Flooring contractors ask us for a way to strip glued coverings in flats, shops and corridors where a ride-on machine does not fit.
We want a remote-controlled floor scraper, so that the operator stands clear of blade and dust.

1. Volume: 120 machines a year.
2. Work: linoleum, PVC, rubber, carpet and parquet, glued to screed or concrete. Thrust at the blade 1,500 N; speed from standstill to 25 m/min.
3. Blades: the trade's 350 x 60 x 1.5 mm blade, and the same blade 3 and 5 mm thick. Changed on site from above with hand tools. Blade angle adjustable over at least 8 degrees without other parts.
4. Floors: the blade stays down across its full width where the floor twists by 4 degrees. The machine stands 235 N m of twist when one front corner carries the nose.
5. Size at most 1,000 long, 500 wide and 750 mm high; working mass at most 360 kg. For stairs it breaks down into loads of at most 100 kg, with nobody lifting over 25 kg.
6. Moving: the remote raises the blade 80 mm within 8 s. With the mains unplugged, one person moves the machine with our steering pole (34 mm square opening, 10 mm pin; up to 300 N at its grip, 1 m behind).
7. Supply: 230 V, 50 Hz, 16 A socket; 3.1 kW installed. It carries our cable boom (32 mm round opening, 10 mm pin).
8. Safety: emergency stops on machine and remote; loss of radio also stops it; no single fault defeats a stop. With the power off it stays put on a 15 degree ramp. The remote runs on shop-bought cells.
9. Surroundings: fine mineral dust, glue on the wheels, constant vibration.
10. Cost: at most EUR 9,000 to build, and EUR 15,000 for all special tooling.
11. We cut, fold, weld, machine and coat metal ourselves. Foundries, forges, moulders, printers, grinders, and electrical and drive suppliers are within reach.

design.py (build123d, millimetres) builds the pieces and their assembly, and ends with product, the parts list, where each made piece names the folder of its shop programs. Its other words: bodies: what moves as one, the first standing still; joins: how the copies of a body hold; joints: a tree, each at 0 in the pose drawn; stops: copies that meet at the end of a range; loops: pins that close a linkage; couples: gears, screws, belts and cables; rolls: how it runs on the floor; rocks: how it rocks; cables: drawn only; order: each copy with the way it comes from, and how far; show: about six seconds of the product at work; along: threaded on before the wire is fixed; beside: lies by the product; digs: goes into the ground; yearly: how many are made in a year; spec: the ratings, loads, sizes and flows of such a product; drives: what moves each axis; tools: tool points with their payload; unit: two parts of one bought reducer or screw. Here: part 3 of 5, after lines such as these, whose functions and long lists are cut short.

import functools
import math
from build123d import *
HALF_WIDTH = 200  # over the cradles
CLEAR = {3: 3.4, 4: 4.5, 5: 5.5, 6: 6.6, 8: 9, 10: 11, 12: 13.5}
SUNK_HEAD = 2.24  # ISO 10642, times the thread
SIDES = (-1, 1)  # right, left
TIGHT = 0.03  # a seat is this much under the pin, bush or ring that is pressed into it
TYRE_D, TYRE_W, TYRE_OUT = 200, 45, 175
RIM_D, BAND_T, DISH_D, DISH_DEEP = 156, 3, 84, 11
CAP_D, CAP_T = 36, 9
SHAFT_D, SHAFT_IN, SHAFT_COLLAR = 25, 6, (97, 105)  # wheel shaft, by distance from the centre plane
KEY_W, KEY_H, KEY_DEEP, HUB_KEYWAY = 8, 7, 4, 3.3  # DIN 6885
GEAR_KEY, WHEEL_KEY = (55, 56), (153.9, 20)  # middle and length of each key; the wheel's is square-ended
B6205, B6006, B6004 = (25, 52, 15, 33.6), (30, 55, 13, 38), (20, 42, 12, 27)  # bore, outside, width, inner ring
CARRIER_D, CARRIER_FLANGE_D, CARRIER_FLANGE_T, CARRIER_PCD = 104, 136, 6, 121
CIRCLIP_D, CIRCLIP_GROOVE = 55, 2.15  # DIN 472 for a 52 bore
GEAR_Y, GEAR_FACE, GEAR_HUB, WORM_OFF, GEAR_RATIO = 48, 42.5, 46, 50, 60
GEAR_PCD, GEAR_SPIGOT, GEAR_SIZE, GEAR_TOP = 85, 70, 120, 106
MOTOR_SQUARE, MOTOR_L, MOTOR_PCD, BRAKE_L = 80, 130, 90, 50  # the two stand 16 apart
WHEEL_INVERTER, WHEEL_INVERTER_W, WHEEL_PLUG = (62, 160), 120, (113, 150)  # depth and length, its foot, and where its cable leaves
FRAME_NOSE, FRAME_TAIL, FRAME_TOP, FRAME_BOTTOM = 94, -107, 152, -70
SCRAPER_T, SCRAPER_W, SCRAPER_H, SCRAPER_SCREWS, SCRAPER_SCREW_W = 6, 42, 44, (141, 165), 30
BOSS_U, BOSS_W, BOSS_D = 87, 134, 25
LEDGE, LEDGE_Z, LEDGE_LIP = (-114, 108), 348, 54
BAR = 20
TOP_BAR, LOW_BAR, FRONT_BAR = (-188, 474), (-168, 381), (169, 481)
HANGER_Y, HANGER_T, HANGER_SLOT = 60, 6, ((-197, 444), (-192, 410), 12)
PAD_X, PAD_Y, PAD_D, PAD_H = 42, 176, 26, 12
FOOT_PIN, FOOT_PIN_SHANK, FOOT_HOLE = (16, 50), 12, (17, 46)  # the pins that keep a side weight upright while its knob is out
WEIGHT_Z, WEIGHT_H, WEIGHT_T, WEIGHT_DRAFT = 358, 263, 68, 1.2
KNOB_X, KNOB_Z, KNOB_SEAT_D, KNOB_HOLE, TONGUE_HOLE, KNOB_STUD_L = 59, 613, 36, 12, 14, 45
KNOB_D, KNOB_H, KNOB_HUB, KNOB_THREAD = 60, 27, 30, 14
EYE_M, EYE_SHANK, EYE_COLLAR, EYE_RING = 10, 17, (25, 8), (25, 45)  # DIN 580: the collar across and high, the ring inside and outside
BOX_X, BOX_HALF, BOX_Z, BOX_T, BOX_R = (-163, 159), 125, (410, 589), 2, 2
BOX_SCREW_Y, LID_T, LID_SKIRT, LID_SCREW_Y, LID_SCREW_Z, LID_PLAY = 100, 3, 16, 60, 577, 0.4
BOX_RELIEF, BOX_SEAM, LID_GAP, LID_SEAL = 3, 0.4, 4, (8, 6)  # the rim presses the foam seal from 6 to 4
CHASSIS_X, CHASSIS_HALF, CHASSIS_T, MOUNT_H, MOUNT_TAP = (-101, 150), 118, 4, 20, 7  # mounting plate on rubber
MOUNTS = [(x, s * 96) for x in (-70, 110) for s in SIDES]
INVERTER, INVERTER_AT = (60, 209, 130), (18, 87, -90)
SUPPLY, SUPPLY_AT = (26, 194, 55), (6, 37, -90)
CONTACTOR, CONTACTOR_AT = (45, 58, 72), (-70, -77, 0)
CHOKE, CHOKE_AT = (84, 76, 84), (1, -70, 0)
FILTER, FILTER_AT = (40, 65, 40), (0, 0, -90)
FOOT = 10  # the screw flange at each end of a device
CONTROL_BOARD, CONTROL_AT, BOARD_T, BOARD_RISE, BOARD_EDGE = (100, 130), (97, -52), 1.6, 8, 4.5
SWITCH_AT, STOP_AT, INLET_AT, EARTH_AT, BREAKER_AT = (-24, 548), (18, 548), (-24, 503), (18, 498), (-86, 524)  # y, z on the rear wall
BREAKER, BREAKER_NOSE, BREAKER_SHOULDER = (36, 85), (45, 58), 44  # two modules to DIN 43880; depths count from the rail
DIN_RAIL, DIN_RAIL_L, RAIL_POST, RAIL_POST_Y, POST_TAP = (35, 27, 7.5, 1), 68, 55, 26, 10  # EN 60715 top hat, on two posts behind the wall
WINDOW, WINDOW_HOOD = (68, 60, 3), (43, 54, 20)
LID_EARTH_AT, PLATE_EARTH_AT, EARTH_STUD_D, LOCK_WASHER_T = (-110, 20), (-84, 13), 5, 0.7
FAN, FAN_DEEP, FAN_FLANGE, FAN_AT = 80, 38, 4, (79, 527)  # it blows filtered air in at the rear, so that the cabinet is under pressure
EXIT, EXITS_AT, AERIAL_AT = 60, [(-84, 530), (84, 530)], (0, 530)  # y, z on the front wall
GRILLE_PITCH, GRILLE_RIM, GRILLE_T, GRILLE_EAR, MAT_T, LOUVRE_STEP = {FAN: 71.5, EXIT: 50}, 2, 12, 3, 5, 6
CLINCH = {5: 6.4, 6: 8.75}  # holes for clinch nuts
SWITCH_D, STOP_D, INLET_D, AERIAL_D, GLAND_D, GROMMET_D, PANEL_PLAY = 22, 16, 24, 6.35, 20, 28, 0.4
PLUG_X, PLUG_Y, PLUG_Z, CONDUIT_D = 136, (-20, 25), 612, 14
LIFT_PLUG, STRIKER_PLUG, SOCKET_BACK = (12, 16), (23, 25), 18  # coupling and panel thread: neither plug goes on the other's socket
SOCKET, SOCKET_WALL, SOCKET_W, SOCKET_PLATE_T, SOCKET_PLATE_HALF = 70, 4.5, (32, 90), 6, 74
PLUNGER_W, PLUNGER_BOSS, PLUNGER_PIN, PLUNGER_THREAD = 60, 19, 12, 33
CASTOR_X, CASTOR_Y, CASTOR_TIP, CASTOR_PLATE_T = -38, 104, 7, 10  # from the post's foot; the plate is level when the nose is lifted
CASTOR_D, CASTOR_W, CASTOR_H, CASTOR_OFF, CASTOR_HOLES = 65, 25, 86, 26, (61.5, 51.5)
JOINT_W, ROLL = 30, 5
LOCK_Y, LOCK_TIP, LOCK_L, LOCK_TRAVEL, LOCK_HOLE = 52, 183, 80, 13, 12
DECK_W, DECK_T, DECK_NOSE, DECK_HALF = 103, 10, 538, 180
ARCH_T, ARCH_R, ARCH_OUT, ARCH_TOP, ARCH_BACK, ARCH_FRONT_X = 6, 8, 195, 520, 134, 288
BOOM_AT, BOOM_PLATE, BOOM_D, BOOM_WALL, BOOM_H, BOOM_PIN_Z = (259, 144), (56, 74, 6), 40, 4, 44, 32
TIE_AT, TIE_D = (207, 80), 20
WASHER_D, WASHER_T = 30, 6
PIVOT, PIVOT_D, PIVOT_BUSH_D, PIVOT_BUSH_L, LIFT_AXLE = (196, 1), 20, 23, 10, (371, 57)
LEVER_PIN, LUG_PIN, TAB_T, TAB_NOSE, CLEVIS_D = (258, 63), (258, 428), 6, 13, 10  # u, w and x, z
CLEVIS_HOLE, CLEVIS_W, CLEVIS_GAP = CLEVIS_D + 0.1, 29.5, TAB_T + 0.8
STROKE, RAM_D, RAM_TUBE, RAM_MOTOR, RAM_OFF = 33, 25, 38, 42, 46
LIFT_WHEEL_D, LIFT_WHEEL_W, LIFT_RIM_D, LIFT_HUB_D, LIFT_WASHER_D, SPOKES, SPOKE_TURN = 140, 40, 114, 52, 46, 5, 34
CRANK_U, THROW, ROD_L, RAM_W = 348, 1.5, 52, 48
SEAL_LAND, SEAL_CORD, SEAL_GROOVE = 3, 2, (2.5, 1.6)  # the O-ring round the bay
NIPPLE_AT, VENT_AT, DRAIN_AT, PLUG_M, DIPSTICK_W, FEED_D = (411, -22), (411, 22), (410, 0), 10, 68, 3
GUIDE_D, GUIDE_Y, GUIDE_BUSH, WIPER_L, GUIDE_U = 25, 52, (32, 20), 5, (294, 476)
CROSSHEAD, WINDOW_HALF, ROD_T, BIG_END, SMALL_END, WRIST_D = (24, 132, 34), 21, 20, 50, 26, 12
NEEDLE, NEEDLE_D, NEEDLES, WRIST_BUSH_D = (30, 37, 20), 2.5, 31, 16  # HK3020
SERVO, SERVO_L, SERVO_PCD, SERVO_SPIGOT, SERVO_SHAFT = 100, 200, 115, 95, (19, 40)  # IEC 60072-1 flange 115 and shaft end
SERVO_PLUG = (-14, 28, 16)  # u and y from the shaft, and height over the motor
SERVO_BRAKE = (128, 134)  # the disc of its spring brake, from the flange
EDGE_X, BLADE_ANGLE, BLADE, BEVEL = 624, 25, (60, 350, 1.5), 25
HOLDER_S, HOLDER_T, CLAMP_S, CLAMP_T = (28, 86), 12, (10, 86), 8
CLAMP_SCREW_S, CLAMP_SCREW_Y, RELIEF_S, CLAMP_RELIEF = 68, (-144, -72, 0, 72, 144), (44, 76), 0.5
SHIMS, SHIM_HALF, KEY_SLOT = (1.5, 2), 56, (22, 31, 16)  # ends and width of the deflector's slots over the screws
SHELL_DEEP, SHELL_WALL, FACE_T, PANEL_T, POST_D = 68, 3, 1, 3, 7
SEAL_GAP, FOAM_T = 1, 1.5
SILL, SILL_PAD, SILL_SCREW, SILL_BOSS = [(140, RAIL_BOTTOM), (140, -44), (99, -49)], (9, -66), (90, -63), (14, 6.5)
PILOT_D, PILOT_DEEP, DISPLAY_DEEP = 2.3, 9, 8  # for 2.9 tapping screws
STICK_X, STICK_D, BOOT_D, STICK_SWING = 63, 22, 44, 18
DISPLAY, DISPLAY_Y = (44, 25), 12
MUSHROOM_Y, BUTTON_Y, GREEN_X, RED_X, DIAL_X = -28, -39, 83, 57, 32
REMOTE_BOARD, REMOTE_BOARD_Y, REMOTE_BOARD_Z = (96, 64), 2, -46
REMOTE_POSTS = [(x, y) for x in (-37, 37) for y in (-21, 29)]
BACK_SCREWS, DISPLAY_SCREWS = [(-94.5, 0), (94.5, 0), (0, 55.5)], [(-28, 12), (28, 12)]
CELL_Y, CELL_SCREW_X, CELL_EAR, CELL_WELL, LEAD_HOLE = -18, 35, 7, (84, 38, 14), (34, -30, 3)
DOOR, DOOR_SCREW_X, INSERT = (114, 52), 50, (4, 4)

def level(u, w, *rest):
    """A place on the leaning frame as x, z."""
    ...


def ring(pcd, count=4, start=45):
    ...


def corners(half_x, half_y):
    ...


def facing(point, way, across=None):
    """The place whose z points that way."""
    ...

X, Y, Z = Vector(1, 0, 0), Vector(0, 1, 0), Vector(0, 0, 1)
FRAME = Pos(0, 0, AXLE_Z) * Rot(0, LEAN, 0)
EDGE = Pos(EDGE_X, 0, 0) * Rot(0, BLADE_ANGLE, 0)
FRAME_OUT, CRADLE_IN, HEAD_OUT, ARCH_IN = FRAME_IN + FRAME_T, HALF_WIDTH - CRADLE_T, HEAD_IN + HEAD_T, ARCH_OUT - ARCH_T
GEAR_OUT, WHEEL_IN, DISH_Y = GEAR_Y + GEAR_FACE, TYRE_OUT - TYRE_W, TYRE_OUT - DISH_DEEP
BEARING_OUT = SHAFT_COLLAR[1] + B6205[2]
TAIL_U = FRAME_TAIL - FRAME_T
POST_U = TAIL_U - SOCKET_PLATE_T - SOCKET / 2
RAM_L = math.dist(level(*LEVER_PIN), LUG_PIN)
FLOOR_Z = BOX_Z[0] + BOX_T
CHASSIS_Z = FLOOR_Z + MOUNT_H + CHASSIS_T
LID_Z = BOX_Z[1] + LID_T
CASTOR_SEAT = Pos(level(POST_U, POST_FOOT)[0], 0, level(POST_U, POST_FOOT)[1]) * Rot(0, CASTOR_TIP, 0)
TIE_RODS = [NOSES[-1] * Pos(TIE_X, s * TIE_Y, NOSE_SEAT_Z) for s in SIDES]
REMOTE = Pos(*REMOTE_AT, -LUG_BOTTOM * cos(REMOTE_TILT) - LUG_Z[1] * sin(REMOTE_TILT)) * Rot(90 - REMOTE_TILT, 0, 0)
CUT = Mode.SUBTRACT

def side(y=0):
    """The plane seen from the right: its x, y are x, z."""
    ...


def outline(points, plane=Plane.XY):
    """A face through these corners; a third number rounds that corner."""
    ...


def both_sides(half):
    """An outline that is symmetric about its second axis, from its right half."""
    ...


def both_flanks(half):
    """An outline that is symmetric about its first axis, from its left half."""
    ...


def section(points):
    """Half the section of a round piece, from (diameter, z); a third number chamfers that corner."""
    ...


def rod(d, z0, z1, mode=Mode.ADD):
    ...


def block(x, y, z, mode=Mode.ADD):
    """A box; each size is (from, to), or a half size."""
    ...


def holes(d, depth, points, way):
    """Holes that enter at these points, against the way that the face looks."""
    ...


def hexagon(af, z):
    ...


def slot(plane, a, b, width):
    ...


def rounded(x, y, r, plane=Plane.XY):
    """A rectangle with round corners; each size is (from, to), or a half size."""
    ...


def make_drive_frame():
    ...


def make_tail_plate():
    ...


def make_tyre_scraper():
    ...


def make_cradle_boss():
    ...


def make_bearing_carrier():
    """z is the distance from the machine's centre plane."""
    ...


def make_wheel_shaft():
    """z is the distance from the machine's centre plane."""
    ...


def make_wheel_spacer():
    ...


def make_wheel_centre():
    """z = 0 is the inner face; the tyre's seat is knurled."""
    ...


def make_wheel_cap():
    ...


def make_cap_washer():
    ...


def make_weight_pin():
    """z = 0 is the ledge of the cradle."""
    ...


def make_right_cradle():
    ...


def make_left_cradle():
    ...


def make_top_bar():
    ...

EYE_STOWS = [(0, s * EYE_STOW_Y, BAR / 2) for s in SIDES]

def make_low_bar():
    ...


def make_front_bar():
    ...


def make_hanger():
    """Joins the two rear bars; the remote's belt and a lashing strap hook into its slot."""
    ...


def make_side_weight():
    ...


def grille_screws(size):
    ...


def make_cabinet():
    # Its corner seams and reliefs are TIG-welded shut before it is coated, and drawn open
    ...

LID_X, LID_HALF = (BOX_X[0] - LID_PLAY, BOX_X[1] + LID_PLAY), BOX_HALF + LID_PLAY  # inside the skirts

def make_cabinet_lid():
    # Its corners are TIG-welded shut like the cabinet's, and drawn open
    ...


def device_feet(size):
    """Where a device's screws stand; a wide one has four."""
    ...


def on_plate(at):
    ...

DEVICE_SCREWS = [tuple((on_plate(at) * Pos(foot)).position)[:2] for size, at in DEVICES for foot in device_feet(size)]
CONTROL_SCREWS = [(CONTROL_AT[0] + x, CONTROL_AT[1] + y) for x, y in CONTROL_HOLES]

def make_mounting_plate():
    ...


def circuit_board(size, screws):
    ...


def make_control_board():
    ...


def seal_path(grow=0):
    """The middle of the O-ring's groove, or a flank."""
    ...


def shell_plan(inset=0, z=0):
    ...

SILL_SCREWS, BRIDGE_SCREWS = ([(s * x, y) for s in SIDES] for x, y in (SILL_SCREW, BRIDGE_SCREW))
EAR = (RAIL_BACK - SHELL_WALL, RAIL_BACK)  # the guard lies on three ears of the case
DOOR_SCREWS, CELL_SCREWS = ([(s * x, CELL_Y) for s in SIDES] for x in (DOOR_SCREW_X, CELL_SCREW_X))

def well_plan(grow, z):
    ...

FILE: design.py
def make_remote_back():
    """It stays shut; the cells lie in a well that opens outward. z = 0 is the face under the seal."""
    deep, high = CELL_WELL[2], SEAL_GAP + SHELL_DEEP + EAR[0]
    with BuildPart() as back:
        extrude(shell_plan(), SHELL_WALL, -Z)
        extrude(well_plan(SHELL_WALL, 0), deep + SHELL_WALL)
        with Locations(*DOOR_SCREWS):
            rod(POST_D + 3, 0, 2 * INSERT[1] - 1)
            rod(INSERT[0], -SHELL_WALL, 2 * INSERT[1] - SHELL_WALL, CUT)
        extrude(well_plan(0, -SHELL_WALL), deep + SHELL_WALL, mode=CUT)
        with Locations(*CELL_SCREWS):
            rod(POST_D, deep - CELL_EAR, deep)
            rod(PILOT_D, deep - CELL_EAR, deep + 1.5, CUT)
        holes(LEAD_HOLE[2], SHELL_WALL, [(*LEAD_HOLE[:2], deep + SHELL_WALL)], Z)
        with Locations(*SILL_SCREWS):
            rod(SILL_BOSS[0], -SHELL_WALL, 0)
            rod(POST_D + 2, 0, high)
            rod(PILOT_D, high - PILOT_DEEP, high, CUT)
        with Locations(*BACK_SCREWS):
            rod(POST_D - 1, 0, SEAL_GAP)
            rod(CLEAR[3], -SHELL_WALL, SEAL_GAP, CUT)
    return back.part


def make_battery_cover():
    """z = 0 is the face under its seal."""
    with BuildPart() as cover:
        extrude(rounded(DOOR[0] / 2, (CELL_Y - DOOR[1] / 2, CELL_Y + DOOR[1] / 2), 6), SHELL_WALL, -Z)
        with Locations(*DOOR_SCREWS):
            rod(POST_D, 0, SEAL_GAP)
            rod(CLEAR[3], -SHELL_WALL, SEAL_GAP, CUT)
    return cover.part


REMOTE_HOLES = [(x, y - REMOTE_BOARD_Y) for x, y in REMOTE_POSTS]


def make_remote_board():
    return circuit_board(REMOTE_BOARD, REMOTE_HOLES)


# ---------------------------------------------------------------- standard parts

def turned(points):
    with BuildPart() as part:
        revolve(section(points), Axis.Z)
    return part.part


def sleeve(bore, outside, z0, z1):
    return turned([(bore, z0), (outside, z0), (outside, z1), (bore, z1)])


def pin(d, length):
    return turned([(0, 0), (d, 0, d / 12), (d, length, d / 12), (0, length)])


def screw(kind, d, length):
    """Its origin is the middle of the face that bears on the work."""
    wide, high = {"cap": ({5: 8.5, 6: 10, 8: 13, 10: 16, 12: 18}.get(d), d), "button": ({4: 7.6, 5: 9.5, 6: 10.5, 8: 14}.get(d), 0.55 * d),
                  "flanged": (21, 5.5),
                  "pan": (1.87 * d, 0.8 * d), "sunk": (SUNK_HEAD * d, 0), "set": (d, 0), "hex": (13, 5.3), "hex17": (17, 6.4)}[kind]
    head = {"cap": [(d, 0), (wide, 0), (wide, high, d / 12)], "sunk": [(d, -0.62 * d), (wide, 0)], "set": [(d, 0)], "hex": [(d, 0)],
            "hex17": [(d, 0)],
            "flanged": [(d, 0), (wide, 0), (wide, 1.5), (16, 2), (13, 4.2), (8, high)]}.get(kind) or [(d, 0), (wide, 0), (wide, 0.2 * high),
                                                                                                      (0.85 * wide, 0.6 * high), (0.5 * wide, high)]
    with BuildPart() as part:
        revolve(section([(0, -length), (d, -length, d / 10), *head, (0, head[-1][1])]), Axis.Z)
        if kind.startswith("hex"):
            extrude(hexagon(wide, 0), high)
            revolve(section([(wide, high), (wide + 6, high), (wide + 6, high - 1.7)]), Axis.Z, mode=CUT)
        elif kind == "pan":
            with PolarLocations(0, 2, 0, 180):
                block(0.45 * d, 0.1 * d, (0.4 * high, high), CUT)
        else:
            extrude(hexagon(d * {"cap": 0.78, "set": 0.5}.get(kind, 0.62), high), -0.45 * d, mode=CUT)
    return part.part


def nut(d, af, high):
    with BuildPart() as part:
        extrude(hexagon(af, 0), high)
        rod(d, 0, high, CUT)
    return part.part


def clinch_nut(d, outside, high):
    return turned([(d, -0.9), (CLINCH[d], -0.9), (CLINCH[d], 0), (outside, 0), (outside, high), (d, high)])


def bearing_inner(size):
    return sleeve(size[0], size[3], 0, size[2])


def bearing_outer(size):
    bore, outside, wide, inner = size
    return turned([(inner + 0.4, 0.3), (outside - 7, 0.3), (outside - 7, 0), (outside, 0, 0.5), (outside, wide, 0.5), (outside - 7, wide),
                   (outside - 7, wide - 0.3), (inner + 0.4, wide - 0.3)])


def make_circlip():
    """DIN 472, 52 x 2."""
    with BuildPart() as clip:
        rod(CIRCLIP_D, 0, 2)
        rod(B6205[1] - 5, 0, 2, CUT)
        with Locations(*[(B6205[1] / 2 - 2.5, s * 7.5) for s in SIDES]):
            rod(5.5, 0, 2)
            rod(2.5, 0, 2, CUT)
        block((0, B6205[1]), 4.5, (0, 2), CUT)
    return clip.part


def make_wheel_key():
    with BuildPart() as part:
        block((SHAFT_D / 2 - KEY_DEEP, SHAFT_D / 2 - KEY_DEEP + KEY_H), KEY_W / 2, WHEEL_KEY[1] / 2)
    return part.part


def make_gearbox_key():
    with BuildPart() as part:
        run = (GEAR_KEY[1] - KEY_W) / 2
        extrude(slot(Plane.YZ.offset(SHAFT_D / 2 - KEY_DEEP), (0, -run), (0, run), KEY_W), KEY_H, X)
    return part.part


def make_shoulder_screw():
    """ISO 7379, 10 x 30, M8."""
    with BuildPart() as part:
        revolve(section([(0, -43), (8, -43, 0.8), (8, -30), (CLEVIS_D - 0.02, -30), (CLEVIS_D - 0.02, 0), (16, 0), (16, 7, 0.6), (0, 7)]), Axis.Z)
        extrude(hexagon(5, 7), -4, mode=CUT)
    return part.part


def make_knob():
    """Three wings that rise from a hub with an M10 bush."""
    with BuildPart() as knob:
        revolve(section([(KNOB_HUB, 0), (KNOB_HUB + 2, 11), (KNOB_D - 2, 18), (KNOB_D, KNOB_H - 1, 1), (KNOB_D - 12, KNOB_H), (18, KNOB_H - 6),
                         (0, KNOB_H - 6), (0, KNOB_THREAD), (10, KNOB_THREAD), (10, 0)]), Axis.Z)
        with PolarLocations(KNOB_D * 0.72, 3, 60):
            rod(KNOB_D * 0.9, 0, KNOB_H, CUT)
    return knob.part


def threaded_rod(length):
    return turned([(0, -length), (10, -length, 0.6), (10, 0, 0.6), (0, 0)])


def make_eye_bolt():
    """DIN 580; its collar bears on z = 0."""
    (collar, high), (inside, outside) = EYE_COLLAR, EYE_RING
    with BuildPart() as bolt:
        revolve(section([(0, -EYE_SHANK), (EYE_M, -EYE_SHANK, 1), (EYE_M, 0), (collar, 0), (collar, high / 2), (0, high)]), Axis.Z)
        with Locations(Pos(0, 0, outside / 2) * Rot(90, 0, 0)):
            Torus((outside + inside) / 4, (outside - inside) / 4)
    return bolt.part


def make_grease_nipple():
    with BuildPart() as nipple:
        revolve(section([(2, -5.5), (8, -5.5, 0.6), (8, 0), (5, 3), (4.6, 6), (6.5, 7.5), (6.5, 8.5), (4, 10.5), (2, 10.5)]), Axis.Z)
        extrude(hexagon(9, 0), 3)
        rod(2, 0, 3, CUT)
    return nipple.part


def make_rubber_mount():
    """Waisted, so that it is soft."""
    return turned([(6, 0), (20, 0), (20, 3), (12, 8), (12, MOUNT_H - 8), (20, MOUNT_H - 3), (20, MOUNT_H), (6, MOUNT_H), (6, MOUNT_H - MOUNT_TAP),
                   (0, MOUNT_H - MOUNT_TAP), (0, MOUNT_TAP), (6, MOUNT_TAP)])


def make_vent_plug():
    with BuildPart() as plug:
        revolve(section([(0, DIPSTICK_W - DECK_W), (3, DIPSTICK_W - DECK_W), (3, -8), (PLUG_M, -8, 0.6), (PLUG_M, 0), (12, 0), (12, 12, 1.5), (0, 12)]),
                Axis.Z)
        extrude(hexagon(13, 0), 6)
    return plug.part


def make_cover_seal():
    """The O-ring as it lies in its groove."""
    path = seal_path().faces()[0].outer_wire()
    with BuildPart() as seal:
        with BuildSketch(Plane(path @ 0 + Z * (SEAL_CORD / 2 - SEAL_GROOVE[1]), z_dir=path % 0)):
            Circle(SEAL_CORD / 2)
        sweep(path=Pos(0, 0, SEAL_CORD / 2 - SEAL_GROOVE[1]) * path)
    return seal.part


def make_wrist_bush():
    """As reamed in its rod."""
    with BuildPart() as bush:
        revolve(section([(WRIST_D + 0.05, -ROD_T / 2, 0.3), (WRIST_BUSH_D + TIGHT, -ROD_T / 2, 0.5), (WRIST_BUSH_D + TIGHT, ROD_T / 2, 0.5),
                         (WRIST_D + 0.05, ROD_T / 2, 0.3)]), Axis.Z)
        holes(FEED_D, WRIST_BUSH_D / 2, [(WRIST_BUSH_D / 2 + 1, 0, 0)], X)
    return bush.part


def make_lid_seal():
    wide, thick = LID_SEAL
    with BuildPart() as seal:
        block(LID_X, LID_HALF, (BOX_Z[1] - thick, BOX_Z[1]))
        fillet(seal.faces().sort_by(Axis.Z)[-1].edges(), LID_T)
        block((LID_X[0] + wide, LID_X[1] - wide), LID_HALF - wide, BOX_Z, CUT)
    return seal.part


def foam_frame(outside, inside):
    with BuildPart() as frame:
        extrude(outside - inside, FOAM_T)
    return frame.part


def make_thumb_screw():
    """DIN 653, M3 x 10."""
    return turned([(0, -10), (3, -10, 0.3), (3, 0), (12, 0, 0.3), (12, 2.5, 0.3), (0, 2.5)])


def make_tyre():
    with BuildPart() as tyre:
        revolve(outline([(RIM_D / 2 + BAND_T, 0), (TYRE_D / 2, 0, 5), (TYRE_D / 2, TYRE_W, 5), (RIM_D / 2 + BAND_T, TYRE_W)], Plane.XZ), Axis.Z)
    return tyre.part


# ---------------------------------------------------------------- bought units

MOTOR_TOP = GEAR_TOP + MOTOR_L
BRAKE_DISC = (MOTOR_TOP + 6, MOTOR_TOP + 11)


def make_gearbox():
    """The output runs along y; the wheel is on the -y side."""
    half = GEAR_SIZE / 2
    with BuildPart() as box:
        extrude(outline(both_sides([(half, -half, 14), (half, half, 14)]), side()), GEAR_FACE - 5, Y, both=True)
        with Locations(facing((0, 0, 0), (0, 1, 0))):
            rod(CARRIER_D, -GEAR_FACE, GEAR_FACE)
            rod(GEAR_SPIGOT, -GEAR_FACE - 2.5, GEAR_FACE + 2.5)
        with Locations((WORM_OFF, 0)):
            rod(66, -half + 6, GEAR_TOP - 8)
            block(MOTOR_SQUARE / 2, MOTOR_SQUARE / 2, (GEAR_TOP - 8, GEAR_TOP))
            rod(14.2, -half + 12, GEAR_TOP, CUT)
            rod(26, -26, 26, CUT)
        with Locations(facing((0, 0, 0), (0, 1, 0))):
            rod(86, -14, 14, CUT)
            rod(40.2, -GEAR_HUB, GEAR_HUB, CUT)
        holes(8, 16, [(x, -GEAR_FACE, z) for x, z in ring(GEAR_PCD)], -Y)
    return box.part

def make_worm_wheel():
    with BuildPart() as wheel:
        with Locations(facing((0, 0, 0), (0, 1, 0))):
            rod(40, -GEAR_HUB, GEAR_HUB)
            rod(2 * WORM_OFF - 20, -11, 11)
            rod(52, -13.95, 13.95)  # shoulders of its bearings
            rod(SHAFT_D, -GEAR_HUB, GEAR_HUB, CUT)
        block((0, SHAFT_D / 2 + HUB_KEYWAY), GEAR_HUB, KEY_W / 2, CUT)
    return wheel.part


def motor_body(foot, top):
    """A length of the wheel motor's square housing, fluted at the corners for the flange screws."""
    extrude(rounded(MOTOR_SQUARE / 2, MOTOR_SQUARE / 2, 6, Plane.XY.offset(foot)), top - foot)
    with Locations(*ring(MOTOR_PCD + 8)):
        rod(21, max(foot, GEAR_TOP + 8), top, CUT)
    rod(14.2, foot, top - 8 * (top > MOTOR_TOP), CUT)


def make_drive_motor():
    with BuildPart() as motor:
        motor_body(GEAR_TOP, MOTOR_TOP)
        with Locations(*ring(MOTOR_PCD)):
            rod(8.5, GEAR_TOP + 8, GEAR_TOP + 13)  # the heads of its screws
        rod(43, GEAR_TOP + 22, MOTOR_TOP - 14, CUT)
    return motor.part


def make_wheel_brake():
    """Springs clamp the rotor's disc whenever its coil is off; the encoder lies above it."""
    with BuildPart() as brake:
        motor_body(MOTOR_TOP, MOTOR_TOP + BRAKE_L)
        rod(58, BRAKE_DISC[0] - 0.15, BRAKE_DISC[1] + 0.15, CUT)
    return brake.part


def make_drive_rotor():
    """Rotor, brake disc and worm."""
    with BuildPart() as rotor:
        rod(14, 14 - GEAR_SIZE / 2, MOTOR_TOP + BRAKE_L - 10)
        rod(18, -22, 22)
        rod(42, GEAR_TOP + 24, MOTOR_TOP - 16)
        rod(56, *BRAKE_DISC)
    return rotor.part


def make_wheel_inverter():
    """Sealed and finned, on the motor's flank, with the elbow plug of its cable."""
    (deep, long), foot, (out, high) = WHEEL_INVERTER, WHEEL_INVERTER_W, WHEEL_PLUG
    face = MOTOR_SQUARE / 2 + deep
    with BuildPart() as inverter:
        extrude(rounded((MOTOR_SQUARE / 2, face), MOTOR_SQUARE / 2, 4, Plane.XY.offset(foot)), long)
        with Locations((face, 0)), GridLocations(0, 9, 1, 8):
            block(12, 3, (high, foot + long), CUT)
        with Locations(facing((0, 0, foot + 15), (1, 0, 0))):
            rod(24, face, out + 11)
        with Locations((out, 0)):
            rod(18, foot + 15, high)
    return inverter.part


def make_striker_motor():
    """Its flange lies on z = 0."""
    with BuildPart() as motor:
        extrude(outline([(x, y, 6) for x, y in both_sides([(SERVO / 2, -SERVO / 2), (SERVO / 2, SERVO / 2)])]), SERVO_L, Z)
        rod(SERVO_SPIGOT, -3, 0)
        with Locations(*ring(SERVO_PCD + 8)):
            rod(28, 10, SERVO_L, CUT)
        holes(CLEAR[8], 10, [(x, y, 10) for x, y in ring(SERVO_PCD)], Z)
        with PolarLocations(SERVO / 2, 4):
            with GridLocations(0, 9, 1, 5):
                block(4, 2, (24, SERVO_L - 44), CUT)
        with Locations(SERVO_PLUG[:2]):
            rod(26, SERVO_L, SERVO_L + SERVO_PLUG[2] + 11)  # elbow plug for power and encoder
            with Locations(facing((0, 0, SERVO_L + SERVO_PLUG[2]), (-1, 0, 0))):
                rod(CONDUIT_D + 4, 0, 20)
        rod(SERVO_SHAFT[0] + 0.2, -3, SERVO_L - 30, CUT)
        rod(53, 24, SERVO_BRAKE[0] - 18, CUT)
        rod(72, SERVO_BRAKE[0] - 0.15, SERVO_BRAKE[1] + 0.15, CUT)
    return motor.part


def make_striker_rotor():
    with BuildPart() as rotor:
        rod(SERVO_SHAFT[0], -SERVO_SHAFT[1], SERVO_L - 32)
        rod(52, 26, SERVO_BRAKE[0] - 20)
        rod(70, *SERVO_BRAKE)
        block((6, SERVO_SHAFT[0] / 2 + 2.5), 3, (4 - SERVO_SHAFT[1], -4))
    return rotor.part


def make_needles():
    middle, half = NEEDLE[0] + NEEDLE_D, NEEDLE[2] / 2
    with BuildPart() as needles:
        rod(middle + 0.5 * NEEDLE_D, 1.1 - half, half - 1.1)  # the cage
        rod(middle - 0.4 * NEEDLE_D, -half, half, CUT)
        with PolarLocations(middle / 2, NEEDLES):
            rod(NEEDLE_D - 0.02, 1.8 - half, half - 1.8)
    return needles.part


def make_needle_cup():
    bore, outside, wide = NEEDLE
    with BuildPart() as cup:
        Cylinder(outside / 2, wide)
        fillet(cup.edges().filter_by(GeomType.CIRCLE), 0.8)
        Cylinder(outside / 2 - 1, wide - 2, mode=CUT)
        Cylinder(bore / 2 + 0.2 * NEEDLE_D, wide, mode=CUT)
    return cup.part


def make_pivot_bush():
    bore, outside = PIVOT_D + 0.06, PIVOT_BUSH_D + TIGHT
    return turned([(bore, -1.5), (30, -1.5), (30, 0), (outside, 0), (outside, PIVOT_BUSH_L, 0.5), (bore, PIVOT_BUSH_L)])


def make_guide_bush():
    """As it sits: the fitting mandrel sizes its bore to 25 H7 while it is pressed in."""
    outside, length = GUIDE_BUSH[0] + 0.04, GUIDE_BUSH[1]
    return turned([(GUIDE_D, 0, 0.6), (outside, 0, 0.6), (outside, length, 0.6), (GUIDE_D, length, 0.6)])


def make_actuator():
    """From its upper pin; the rod points to +z and the motor lies at -x."""
    end = RAM_L - 62
    with BuildPart() as housing:
        extrude(slot(Plane.XY.offset(20), (0, 0), (-RAM_OFF, 0), RAM_MOTOR + 10), 44, Z)
        fillet(housing.edges().group_by(Axis.Z)[0] + housing.edges().group_by(Axis.Z)[-1], 2.5)
        block(14, CLEVIS_W / 2, (0, 21))
        with Locations(facing((0, 0, 0), (0, 1, 0))):
            rod(28, -CLEVIS_W / 2, CLEVIS_W / 2)
            rod(CLEVIS_HOLE, -CLEVIS_W, CLEVIS_W, CUT)
        block(15, CLEVIS_GAP / 2, (-15, TAB_NOSE + 2), CUT)
        rod(RAM_TUBE, 64, end)
        rod(RAM_TUBE + 3, end - 14, end)
        with Locations((-RAM_OFF, 0)):
            rod(RAM_MOTOR, 64, 150)
            rod(18, 4, 20)  # plug
        rod(RAM_D + 0.3, 62, end, CUT)
    return housing.part


def make_actuator_rod():
    with BuildPart() as ram:
        revolve(section([(0, 64), (RAM_D, 64), (RAM_D, RAM_L - 30), (CLEVIS_W, RAM_L - 28), (CLEVIS_W, RAM_L + RAM_D / 2, 2),
                         (0, RAM_L + RAM_D / 2)]), Axis.Z)
        holes(CLEVIS_HOLE, CLEVIS_W, [(0, CLEVIS_W / 2, RAM_L)], Y)
        block(RAM_D, CLEVIS_GAP / 2, (RAM_L - TAB_NOSE - 6, RAM_L + RAM_D), CUT)
    return ram.part


def make_lift_wheel_centre():
    wide = LIFT_WHEEL_W
    with BuildPart() as centre:
        revolve(section([(28.4, 0.5), (LIFT_HUB_D, 0.5), (LIFT_HUB_D + 4, 3), (LIFT_RIM_D - 8, 3), (LIFT_RIM_D - 6, 0), (LIFT_RIM_D, 0),
                         (LIFT_RIM_D, wide), (LIFT_RIM_D - 6, wide), (LIFT_RIM_D - 8, wide - 3),
                         (LIFT_HUB_D + 4, wide - 3), (LIFT_HUB_D, wide), (LIFT_WASHER_D + 2, wide), (LIFT_WASHER_D + 2, wide - 5), (28.4, wide - 5)]),
                Axis.Z)
        pocket = outline(both_flanks([(29, 8, 2), (50.5, 16, 2)]))
        for k in range(SPOKES):
            for z, turn, way in ((wide, 0, -Z), (0, 180 / SPOKES, Z)):
                extrude(Pos(0, 0, z) * Rot(0, 0, 360 * k / SPOKES + turn) * pocket, 0.45 * wide, way, mode=CUT)
    return centre.part


def make_lift_wheel_tread():
    with BuildPart() as tread:
        revolve(outline([(LIFT_RIM_D / 2, 0), (LIFT_WHEEL_D / 2, 0, 4), (LIFT_WHEEL_D / 2, LIFT_WHEEL_W, 4), (LIFT_RIM_D / 2, LIFT_WHEEL_W)],
                        Plane.XZ), Axis.Z)
    return tread.part


def make_castor_top():
    with BuildPart() as plate:
        extrude(outline([(x, y, 6) for x, y in both_sides([(38.5, -33.5), (38.5, 33.5)])]), 2.5, -Z)
        holes(8.4, 2.5, [(x, y, 0) for x, y in corners(CASTOR_HOLES[0] / 2, CASTOR_HOLES[1] / 2)], Z)
        revolve(section([(0, -1), (38, -1), (38, -2.5), (44, -6.8), (10, -6.8), (10, -14.2), (15, -14.2), (12, -16.5), (0, -16.5)]), Axis.Z)
    return plate.part


CASTOR_AXLE = (-CASTOR_OFF, 0, CASTOR_D / 2 - CASTOR_H)


def make_castor_fork():
    # The pedal that locks wheel and swivel is drawn as one with the fork
    (x, _, z), half = CASTOR_AXLE, CASTOR_W / 2 + 3.5
    with BuildPart() as fork:
        extrude(outline([(24, -11.5), (24, -20), (x + 6, z - 10, 6), (x - 12, z - 6, 6), (-24, -11.5)], side()), half + 2.5, Y, both=True)
        block(60, half, (-CASTOR_H, -14), CUT)
        rod(48, -11.5, -7)
        rod(10.2, -15, -6, CUT)
        extrude(outline([(-20, -11.5), (-46, -14), (-62, -20), (-62, -23), (-46, -17), (-20, -14)], side()), 12, Y, both=True)
        with Locations(facing(CASTOR_AXLE, (0, 1, 0))):
            rod(8, -half, half)
    return fork.part


def make_castor_wheel():
    half = CASTOR_W / 2
    return turned([(8.2, -half - 3.3), (18, -half - 3.3), (18, -5), (42, -5), (46, -half), (CASTOR_D, -half, 3), (CASTOR_D, half, 3), (46, half),
                   (42, 5), (18, 5), (18, half + 3.3), (8.2, half + 3.3)])


def make_plunger_body():
    with BuildPart() as body:
        rod(20, -PLUNGER_THREAD, 0)
        extrude(hexagon(22, 0), 10)
        rod(PLUNGER_PIN + 0.06, -PLUNGER_THREAD, 10, CUT)
    return body.part


def make_plunger_pin():
    return turned([(0, -PLUNGER_THREAD - PLUNGER_PIN), (PLUNGER_PIN, -PLUNGER_THREAD - PLUNGER_PIN, 1), (PLUNGER_PIN, 10.3), (20, 10.3), (20, 20),
                   (31, 28), (33, 32), (30, 37), (16, 41), (0, 42)])


def device(size, ribs=0):
    """A device on the mounting plate, with a screw flange at each end. Its terminals are on top, or above the ends of its heat sink."""
    wide, long, high = size
    with BuildPart() as part:
        block(wide / 2, long / 2, (0, high))
        fillet(part.edges().filter_by(Axis.Z), 2)
        block(wide / 2 - 3, long / 2 + FOOT, (0, 3))
        holes(CLEAR[4], 3, [(x, y, 3) for x, y in device_feet(size)], Z)
        for s in SIDES:
            ends, heights = ((0, 2), (high / 2 - 10, high - 20)) if ribs else ((4, 14), (high - 2, high))
            block(wide / 2 - 4, tuple(s * (long / 2 - end) for end in ends), heights, CUT)
        for k in range(ribs):
            block(((k + 0.65) * wide / (ribs + 0.6) - wide / 2, (k + 1) * wide / (ribs + 0.6) - wide / 2), long, (8, 45), CUT)
    return part.part


def make_din_rail():
    """z = 0 is the face that the breaker sits on."""
    wide, base, deep, t = DIN_RAIL
    shape = both_sides([(base / 2 - t, t - deep), (base / 2 - t, 0), (wide / 2, 0), (wide / 2, -t), (base / 2, -t), (base / 2, -deep)])
    with BuildPart() as rail:
        extrude(outline(shape, Plane.YZ), DIN_RAIL_L / 2, X, both=True)
        holes(CLEAR[4], deep, [(s * RAIL_POST_Y, 0, 0) for s in SIDES], Z)
    return rail.part


def make_rail_post():
    with BuildPart() as post:
        extrude(hexagon(7, 0), RAIL_POST)
        rod(4, 0, POST_TAP, CUT)
        rod(4, RAIL_POST - POST_TAP, RAIL_POST, CUT)
    return post.part


def make_circuit_breaker():
    """It clips over the rail's lips at z = 0; its terminals are in its two ends."""
    (wide, long), (nose, deep), (lips, _, _, t) = BREAKER, BREAKER_NOSE, DIN_RAIL
    with BuildPart() as breaker:
        block(wide / 2, long / 2, (-5.5, BREAKER_SHOULDER))
        block(wide / 2, nose / 2, (BREAKER_SHOULDER, deep))
        block(wide / 2 - 3, (-2, 6), (deep, deep + 8))  # its lever
        block(wide, lips / 2, (-t, 0), CUT)
        block(wide, lips / 2 - 0.6, (-5.5, 0), CUT)
        for s in SIDES:
            holes(7, 2, [(k * wide / 4, s * long / 2, BREAKER_SHOULDER / 2) for k in SIDES], Y * s)
    return breaker.part


def make_breaker_window():
    # Its hinged hood is drawn as one with the frame
    (wide, high, t), (hood_w, hood_h, deep) = WINDOW, WINDOW_HOOD
    with BuildPart() as window:
        extrude(rounded(wide / 2, high / 2, 4), t)
        extrude(rounded(hood_w / 2, hood_h / 2, 3), deep)
        extrude(rounded(hood_w / 2 - 2, hood_h / 2 - 2, 1), deep - 2, mode=CUT)
        holes(CLEAR[4], t, [(s * RAIL_POST_Y, 0, t) for s in SIDES], Z)
    return window.part


def make_fan():
    """It blows toward +z; its rotor is drawn as one with the frame"""
    with BuildPart() as fan:
        for z in (0, FAN_DEEP - FAN_FLANGE):
            extrude(rounded(FAN / 2, FAN / 2, 4, Plane.XY.offset(z)), FAN_FLANGE)
        rod(FAN - 0.4, 0, FAN_DEEP)
        rod(FAN - 3, 0, FAN_DEEP, CUT)
        rod(0.5 * FAN, 1, FAN_DEEP)
        with PolarLocations(0.365 * FAN, 3, 45):
            block(0.125 * FAN, 1.5, (FAN_DEEP - 3, FAN_DEEP))
        with Locations((0, 0, 16)), PolarLocations(0.34 * FAN, 7):
            Box(0.22 * FAN, 1.2, 22, rotation=(35, 0, 0))
        holes(4.3, FAN_DEEP, [(x, y, 0) for x, y in grille_screws(FAN)], -Z)
    return fan.part


def filter_grille(size):
    """For a fan of this size: guard bars on the wall at z = 0, room for the mat, and louvres that slope down toward -y."""
    half, bore = size / 2 + GRILLE_RIM, size - 2 * GRILLE_RIM
    with BuildPart() as grille:
        with GridLocations(0, LOUVRE_STEP, 1, int(bore / LOUVRE_STEP)):
            with Locations((0, 0, GRILLE_T - 2.2)):
                Box(size, 5, 1, rotation=(45, 0, 0))
        with GridLocations(2 * LOUVRE_STEP, 0, int(bore / LOUVRE_STEP / 2), 1):
            block(0.75, size / 2, (0, 2))
        rod(bore + 1, 0, GRILLE_T, Mode.INTERSECT)
        with BuildPart() as frame:
            extrude(rounded(half, half, 4), GRILLE_T)
            rod(bore, 0, GRILLE_T, CUT)
            with Locations(*grille_screws(size)):
                rod(CLEAR[4], 0, GRILLE_T, CUT)
                rod(8.5, GRILLE_EAR, GRILLE_T, CUT)
    return grille.part


def filter_mat(size):
    return turned([(0, 2), (size - 2 * GRILLE_RIM, 2), (size - 2 * GRILLE_RIM, 2 + MAT_T), (0, 2 + MAT_T)])


def make_gland():
    """M20 x 1.5; its thread points to -z."""
    with BuildPart() as gland:
        revolve(section([(11.2, -8), (GLAND_D, -8), (GLAND_D, 3), (23, 7), (23, 18), (17, 23), (11.2, 23)]), Axis.Z)
        extrude(hexagon(24, 0), 3.5)
        rod(11.2, 0, 3.5, CUT)
    return gland.part


def make_grommet():
    """z = 0 is the plate's top."""
    return turned([(20, 2.5, 1), (34, 2.5, 1), (34, 0), (GROMMET_D, 0), (GROMMET_D, -CHASSIS_T), (31, -CHASSIS_T), (GROMMET_D, -CHASSIS_T - 2.5),
                   (20, -CHASSIS_T - 2.5, 1)])


def panel_socket(size):
    ring_d, d = size
    return turned([(0, -SOCKET_BACK), (d - 4, -SOCKET_BACK), (d - 4, -10), (d, -10), (d, 0), (d + 5, 0), (d + 5, 2), (ring_d, 2), (ring_d, 10), (0, 10)])


def elbow_plug(size):
    """Its ring screws onto the socket; the conduit leaves along +x."""
    d, high = size[0], PLUG_Z - LID_Z
    with BuildPart() as plug:
        revolve(section([(d, 2), (d + 6, 2), (d + 6, 11), (d + 5, 12), (d + 5, high + 9, 3), (0, high + 9), (0, 10.5), (d, 10.5)]), Axis.Z)
        with Locations(facing((0, 0, high), (1, 0, 0))):
            rod(CONDUIT_D + 2, 0, 22)
    return plug.part


def make_main_switch():
    """It goes in from behind the wall, whose outside is z = 0."""
    with BuildPart() as switch:
        block(21, 21, (-44, -BOX_T))
        fillet(switch.edges().filter_by(Axis.Z), 5)
        rod(22, -BOX_T, 7)
        rod(6.1, -10, 7, CUT)
    return switch.part


def make_switch_grip():
    with BuildPart() as grip:
        rod(6, -9.9, 8)
        rod(21, 7.2, 11)
        block(10, 3, (11, 22))
    return grip.part


def make_stop_body():
    return turned([(0, -30), (15.5, -30), (15.5, -10), (16, -10), (16, 0), (20, 0), (20, 5, 1), (13.3, 5), (13.3, -1), (0, -1)])


def make_stop_head():
    with BuildPart() as head:
        revolve(outline([(0, 4.2), (6.5, 4.2), (6.5, 13), (15, 13, 1.5), (15, 27, 6), (0, 27)], Plane.XZ), Axis.Z)
    return head.part


def make_mains_inlet():
    return turned([(0, -26), (21, -26), (21, -12), (24, -12), (24, 0), (31, 0), (31, 4, 1), (20, 4), (20, -10), (0, -10)])


def make_earth_tag():
    with BuildPart() as tag:
        rod(10, 0, 0.8)
        block((0, 10), 2.5, (0, 0.8))
        with Locations(facing((9, 0, 3), (1, 0, 0))):
            rod(6, 0, 12)
        rod(5.3, 0, 0.8, CUT)
    return tag.part


def make_aerial():
    return turned([(0, -9), (6.35, -9), (6.35, 0), (34, 0), (30, 12, 3), (0, 12)])


def make_joystick():
    """Bellows, threaded barrel and sensor; the lever turns about x, 4 above the face."""
    return turned([(0, -30), (STICK_D - 1, -30), (STICK_D - 1, -11), (STICK_D, -11), (STICK_D, 0), (BOOT_D, 0), (BOOT_D, 4, 1.5), (37, 5),
                   (37, 10, 1.5), (30, 11), (30, 15, 1.5),
                   (24, 16), (24, 20, 1.5), (18, 20), (10.2, 7), (10.2, -1.2), (0, -1.2)])


def make_joystick_lever():
    with BuildPart() as lever:
        revolve(outline([(0, 4), (3, 4), (3, 26), (6, 28), (7.5, 44, 5), (0, 44)], Plane.XZ), Axis.Z)
        with Locations((0, 0, 4)):
            Sphere(5)
    return lever.part


def make_button_bezel():
    return turned([(0, -22), (10, -22), (10, -11), (12, -11), (12, 0), (17, 0), (17, 4, 1), (11.2, 4), (11.2, 0.2), (0, 0.2)])


def make_button_cap():
    return turned([(0, 1.8), (11, 1.8), (11, 7, 1.5), (0, 7)])


def make_dial_body():
    return turned([(0, -PANEL_T - 11), (17, -PANEL_T - 11), (17, -PANEL_T), (10, -PANEL_T), (10, 4), (6.1, 4), (6.1, -6), (0, -6)])


def make_dial_knob():
    with BuildPart() as knob:
        revolve(section([(6, 4.5), (15, 4.5), (14, 18, 1), (0, 18), (0, 14.2), (6, 14.2)]), Axis.Z)
        block(0.6, (2, 8), (17, 18), CUT)
    return knob.part


def make_display():
    with BuildPart() as display:
        block(32, 15, (-PANEL_T - DISPLAY_DEEP - BOARD_T, -PANEL_T - DISPLAY_DEEP))
        block(24, 14.5, (-PANEL_T - DISPLAY_DEEP, -PANEL_T))
        block(DISPLAY[0] / 2 - 0.6, DISPLAY[1] / 2 - 0.6, (-PANEL_T, -FACE_T))
        holes(3.2, 1.6, [(x, y - DISPLAY_Y, -PANEL_T - DISPLAY_DEEP) for x, y in DISPLAY_SCREWS], Z)
    return display.part


def make_cell_holder():
    with BuildPart() as holder:
        block(29, 16.5, (0, 13))
        block(39, 4, (CELL_EAR, CELL_EAR + 2))
        holes(3.2, 2, [(s * CELL_SCREW_X, 0, CELL_EAR + 2) for s in SIDES], Z)
        with Locations(*[facing((0, s * 7.8, 8.4), (1, 0, 0)) for s in SIDES]):
            rod(14.6, -25.15, 25.15, CUT)
        for s in SIDES:
            block(25.15, (s * 0.95, s * 14.65), (8.4, 13), CUT)  # the lips spring over the cell
    return holder.part


def make_cell():
    return turned([(0, 0), (14.3, 0, 0.4), (14.3, 49.1, 0.4), (5.1, 49.1), (5.1, 50.3), (0, 50.3)])


# ---------------------------------------------------------------- where the copies stand

def on_wall(s, at):
    """On the outside of the cabinet's rear or front wall; y points up."""
    return facing((BOX_X[s > 0], *at), (s, 0, 0), (0, s, 0))


FLIP = Rot(180, 0, 0)
AXLES = [FRAME * facing((0, 0, 0), (0, s, 0), (-s, 0, 0)) for s in SIDES]
GEARS = [FRAME * Pos(0, s * GEAR_Y, 0) * Rot(0, 0, 90 + 90 * s) for s in SIDES]
MOTORS = [place * Pos(WORM_OFF, 0, 0) * Rot(0, 0, 180) for place in GEARS]
JOINT = FRAME * facing((0, 0, JOINT_W), (1, 0, 0), (0, 0, 1))
PLUNGER = FRAME * facing((POST_U, -SOCKET / 2, PLUNGER_W), (0, -1, 0))
CASTORS = [CASTOR_SEAT * Pos(CASTOR_X, s * CASTOR_Y, -CASTOR_PLATE_T) for s in SIDES]
LIFT_SHAFT = FRAME * facing((PIVOT[0], 0, PIVOT[1]), (0, 1, 0), (0, 0, -1))
LIFT_WHEELS = [facing((level(*LIFT_AXLE)[0], 0, level(*LIFT_AXLE)[1]), (0, s, 0)) for s in SIDES]
LEVER_AT = level(*LEVER_PIN)
RAM_WAY = Vector(LEVER_AT[0] - LUG_PIN[0], 0, LEVER_AT[1] - LUG_PIN[1]).normalized()
ACTUATOR = facing((LUG_PIN[0], 0, LUG_PIN[1]), tuple(RAM_WAY), tuple(Y.cross(RAM_WAY)))
CLEVISES = [facing((x, -15, z), (0, -1, 0)) for x, z in (LUG_PIN, LEVER_AT)]
CRANK = FRAME * Pos(CRANK_U, 0, 0)
LINK = CRANK * Pos(0, THROW, RAM_W) * Rot(0, 0, -math.degrees(math.asin(THROW / ROD_L)))
GUIDES = [FRAME * facing((0, s * GUIDE_Y, RAM_W), (1, 0, 0), (0, 0, 1)) for s in SIDES]
BOOM = Pos(*BOOM_AT, ARCH_TOP)
LOCKS = [facing((LOCK_TIP + LOCK_L - KNOB_THREAD + 1, s * LOCK_Y, FRONT_BAR[1]), (1, 0, 0)) for s in SIDES]
TOP_KNOBS = [Pos(s * KNOB_X, 0, KNOB_Z) * Rot(0, 0, 30 + 20 * s) for s in SIDES]
WALLS = [(s, BOX_X[s > 0]) for s in SIDES]
BACK_WALL = [on_wall(-1, at) for at in (SWITCH_AT, STOP_AT, INLET_AT)]
EARTHS = [facing((BOX_X[0], *EARTH_AT), (1, 0, 0), (0, 0, 1)), facing((*LID_EARTH_AT, LID_Z), (0, 0, -1)),
          Pos(*PLATE_EARTH_AT, CHASSIS_Z - CHASSIS_T)]
EARTH_FACES = [place * Pos(0, 0, sheet) for place, sheet in zip(EARTHS, (BOX_T, LID_T, CHASSIS_T))]
INTAKE, EXITS, BREAKER_WALL = on_wall(-1, FAN_AT), [on_wall(1, at) for at in EXITS_AT], on_wall(-1, BREAKER_AT)
BLOWER = INTAKE * Pos(0, 0, -BOX_T) * FLIP
BREAKER_RAIL = BREAKER_WALL * Pos(0, 0, DIN_RAIL[2] - DIN_RAIL[3] - RAIL_POST - BOX_T)
LIFT_SOCKET, STRIKER_SOCKET = (Pos(PLUG_X, y, LID_Z) for y in PLUG_Y)
BOX_SEATS = [facing((bar[0] + s * BAR / 2, k * BOX_SCREW_Y, bar[1]), (s, 0, 0)) for s, bar in zip(SIDES, (TOP_BAR, FRONT_BAR)) for k in SIDES]
MOUNT_SEATS = [Pos(x, y, BOX_Z[0]) * FLIP for x, y in MOUNTS]
PADS = [Pos(x, y, LEDGE_Z) for x, y in corners(PAD_X, PAD_Y)]
AERIAL = on_wall(1, AERIAL_AT)
STICKS = [REMOTE * Pos(s * STICK_X, 0, 0) for s in SIDES]
MUSHROOM = REMOTE * Pos(0, MUSHROOM_Y, 0)
GREENS, REDS, DIALS = ([REMOTE * Pos(s * x, BUTTON_Y, 0) for s in SIDES] for x in (GREEN_X, RED_X, DIAL_X))
REMOTE_BACK = REMOTE * Pos(0, 0, -SHELL_DEEP - SEAL_GAP)
REMOTE_DOOR, CELL_HOLDER = REMOTE_BACK * Pos(0, 0, -SHELL_WALL - SEAL_GAP), REMOTE_BACK * Pos(0, CELL_Y, CELL_WELL[2]) * FLIP
CLAMP_TOP = EDGE * Pos(0, 0, BLADE[2] + CLAMP_T)
CLAMP_SEATS = [CLAMP_TOP * Pos(-CLAMP_SCREW_S, y, sum(SHIMS) if y else 0) for y in CLAMP_SCREW_Y]


def up(z):
    return Pos(0, 0, z)


def across(point, y):
    """On the frame at u, w and y, looking outward."""
    return FRAME * facing((point[0], y, point[1]), (0, math.copysign(1, y), 0))


def copies(piece, places):
    return [place * piece for place in places]


if __name__ == "__main__":
    assembly = Compound(children=[
        FRAME * make_drive_frame(),  # Drive frame-1
        FRAME * Pos(FRAME_TAIL, 0, 0) * make_tail_plate(),  # Tail plate-1
        *copies(make_cradle_boss(), [across((k * BOSS_U, BOSS_W), s * FRAME_OUT) for s in SIDES for k in SIDES]),  # Cradle boss
        *copies(make_tyre_scraper(), [FRAME * Pos(FRAME_TAIL, s * sum(SCRAPER_SCREWS) / 2, 0) for s in SIDES]),  # Tyre scraper
        *copies(screw("button", 6, 16), [FRAME * facing((TAIL_U, s * y, SCRAPER_SCREW_W), (-1, 0, 0)) for s in SIDES for y in SCRAPER_SCREWS]),  # Scraper screw
        *copies(make_gearbox(), GEARS),  # Gearbox
        *copies(make_worm_wheel(), GEARS),  # Worm wheel
        *copies(make_drive_motor(), MOTORS),  # Drive motor
        *copies(make_drive_rotor(), MOTORS),  # Drive rotor
        *copies(make_wheel_brake(), MOTORS),  # Wheel brake
        *copies(make_wheel_inverter(), MOTORS),  # Wheel inverter
        *copies(make_bearing_carrier(), AXLES),  # Bearing carrier
        *copies(screw("cap", 8, 55), [a * Pos(x, y, FRAME_OUT + CARRIER_FLANGE_T) for a in AXLES for x, y in ring(GEAR_PCD)]),  # Gearbox screw
        *copies(screw("cap", 8, 16), [a * Pos(x, y, FRAME_OUT + CARRIER_FLANGE_T) for a in AXLES for x, y in ring(CARRIER_PCD)]),  # Carrier screw
        *copies(bearing_outer(B6205), [a * up(SHAFT_COLLAR[1]) for a in AXLES]),  # Wheel bearing outer ring
        *copies(bearing_inner(B6205), [a * up(SHAFT_COLLAR[1]) for a in AXLES]),  # Wheel bearing inner ring
        *copies(make_circlip(), [a * up(BEARING_OUT) for a in AXLES]),  # Circlip
        *copies(make_wheel_shaft(), AXLES),  # Wheel shaft
        *copies(make_gearbox_key(), [a * up(GEAR_KEY[0]) for a in AXLES]),  # Gearbox key
        *copies(make_wheel_key(), [a * up(WHEEL_KEY[0]) for a in AXLES]),  # Wheel key
        *copies(make_wheel_spacer(), [a * up(BEARING_OUT) for a in AXLES]),  # Wheel spacer
        *copies(make_wheel_centre(), [a * up(WHEEL_IN) for a in AXLES]),  # Wheel centre
        *copies(sleeve(RIM_D, RIM_D + 2 * BAND_T, 0, TYRE_W), [a * up(WHEEL_IN) for a in AXLES]),  # Tyre band
        *copies(make_tyre(), [a * up(WHEEL_IN) for a in AXLES]),  # Tyre
        *copies(make_wheel_cap(), [a * up(DISH_Y) for a in AXLES]),  # Wheel cap
        *copies(screw("sunk", 10, 30), [a * up(DISH_Y + CAP_T) for a in AXLES]),  # Wheel screw

        Pos(0, -HALF_WIDTH, 0) * make_right_cradle(),  # Right cradle-1
        Pos(0, HALF_WIDTH, 0) * make_left_cradle(),  # Left cradle-1
        *copies(make_cap_washer(), [*[across((k * BOSS_U, BOSS_W), s * HALF_WIDTH) for s in SIDES for k in SIDES], *[across(TIE_AT, s * HEAD_OUT) for s in SIDES]]),  # Cap washer
        *copies(screw("sunk", 8, 25), [*[across((k * BOSS_U, BOSS_W), s * (HALF_WIDTH + WASHER_T)) for s in SIDES for k in SIDES], *[across(TIE_AT, s * (HEAD_OUT + WASHER_T)) for s in SIDES]]),  # Cap screw
        Pos(TOP_BAR[0], 0, TOP_BAR[1]) * make_top_bar(),  # Top bar-1
        Pos(LOW_BAR[0], 0, LOW_BAR[1]) * make_low_bar(),  # Low bar-1
        Pos(FRONT_BAR[0], 0, FRONT_BAR[1]) * make_front_bar(),  # Front bar-1
        *copies(make_hanger(), [Pos(0, s * HANGER_Y, 0) for s in SIDES]),  # Hanger
        *copies(screw("flanged", 10, 25), [facing((x, s * HALF_WIDTH, z), (0, s, 0)) for s in SIDES for x, z in (TOP_BAR, LOW_BAR, FRONT_BAR)]),  # Bar screw
        *copies(make_weight_pin(), PADS),  # Weight pin
        *copies(sleeve(FOOT_PIN[0], PAD_D, 0, PAD_H), PADS),  # Weight pad
        *copies(make_side_weight(), [Pos(0, s * HALF_WIDTH, WEIGHT_Z) * Rot(0, 0, 90 + 90 * s) for s in SIDES]),  # Side weight
        *copies(sleeve(KNOB_HOLE, 40, 0, 5.5), [Pos(s * KNOB_X, 0, LID_Z) for s in SIDES]),  # Tongue pad
        *copies(make_knob(), [*TOP_KNOBS, *[p * Rot(0, 0, 100) for p in TIE_RODS], *LOCKS]),  # Knob
        *copies(threaded_rod(KNOB_STUD_L), [p * up(KNOB_THREAD - 1) for p in TOP_KNOBS]),  # Knob stud
        *copies(make_eye_bolt(), [Pos(LOW_BAR[0], 0, LOW_BAR[1]) * Pos(p) * Rot(0, 0, 90) for p in EYE_STOWS]),  # Eye bolt

        make_cabinet(),  # Cabinet-1
        make_cabinet_lid(),  # Cabinet lid-1
        make_lid_seal(),  # Lid seal-1
        *copies(nut(10, 17, 8), [Pos(s * KNOB_X, 0, BOX_Z[1]) * FLIP for s in SIDES]),  # Weld nut
        *copies(clinch_nut(6, 11, 4), [facing((x - s * BOX_T, k * BOX_SCREW_Y, (TOP_BAR, FRONT_BAR)[s > 0][1]), (-s, 0, 0)) for s, x in WALLS for k in SIDES]),  # Cabinet nut
        *copies(screw("cap", 6, 45), [p * up(LOCK_WASHER_T) for p in BOX_SEATS[:2]]),  # Rear cabinet screw
        *copies(screw("cap", 6, 30), [p * up(LOCK_WASHER_T) for p in BOX_SEATS[2:]]),  # Front cabinet screw
        *copies(clinch_nut(5, 8.7, 2), [facing((x - s * BOX_T, k * LID_SCREW_Y, LID_SCREW_Z), (-s, 0, 0)) for s, x in WALLS for k in SIDES]),  # Lid nut
        *copies(screw("button", 5, 10), [facing((x + s * (LID_T + LID_PLAY), k * LID_SCREW_Y, LID_SCREW_Z), (s, 0, 0)) for s, x in WALLS for k in SIDES]),  # Lid screw
        *copies(make_rubber_mount(), [Pos(x, y, FLOOR_Z) for x, y in MOUNTS]),  # Rubber mount
        *copies(sleeve(6.4, 11, 0, LOCK_WASHER_T), [*MOUNT_SEATS, *BOX_SEATS]),  # Lock washer
        *copies(screw("button", 6, 8), [p * up(LOCK_WASHER_T) for p in MOUNT_SEATS]),  # Mount screw
        *copies(screw("sunk", 6, 10), [Pos(x, y, CHASSIS_Z) for x, y in MOUNTS]),  # Plate screw

        up(CHASSIS_Z) * make_mounting_plate(),  # Mounting plate-1
        on_plate(INVERTER_AT) * device(INVERTER, 6),  # Striker inverter-1
        on_plate(SUPPLY_AT) * device(SUPPLY),  # Power supply-1
        on_plate(CONTACTOR_AT) * device(CONTACTOR),  # Contactor-1
        on_plate(CHOKE_AT) * device(CHOKE),  # Mains choke-1
        on_plate(FILTER_AT) * device(FILTER),  # Mains filter-1
        *copies(screw("button", 4, 8), [Pos(x, y, CHASSIS_Z + 3) for x, y in DEVICE_SCREWS]),  # Device screw
        Pos(*CONTROL_AT, CHASSIS_Z + BOARD_RISE) * make_control_board(),  # Control board-1
        *copies(sleeve(3.2, 6, 0, BOARD_RISE), [Pos(x, y, CHASSIS_Z) for x, y in CONTROL_SCREWS]),  # Board spacer
        *copies(screw("pan", 3, 16), [Pos(x, y, CHASSIS_Z + BOARD_RISE + BOARD_T) for x, y in CONTROL_SCREWS]),  # Board screw
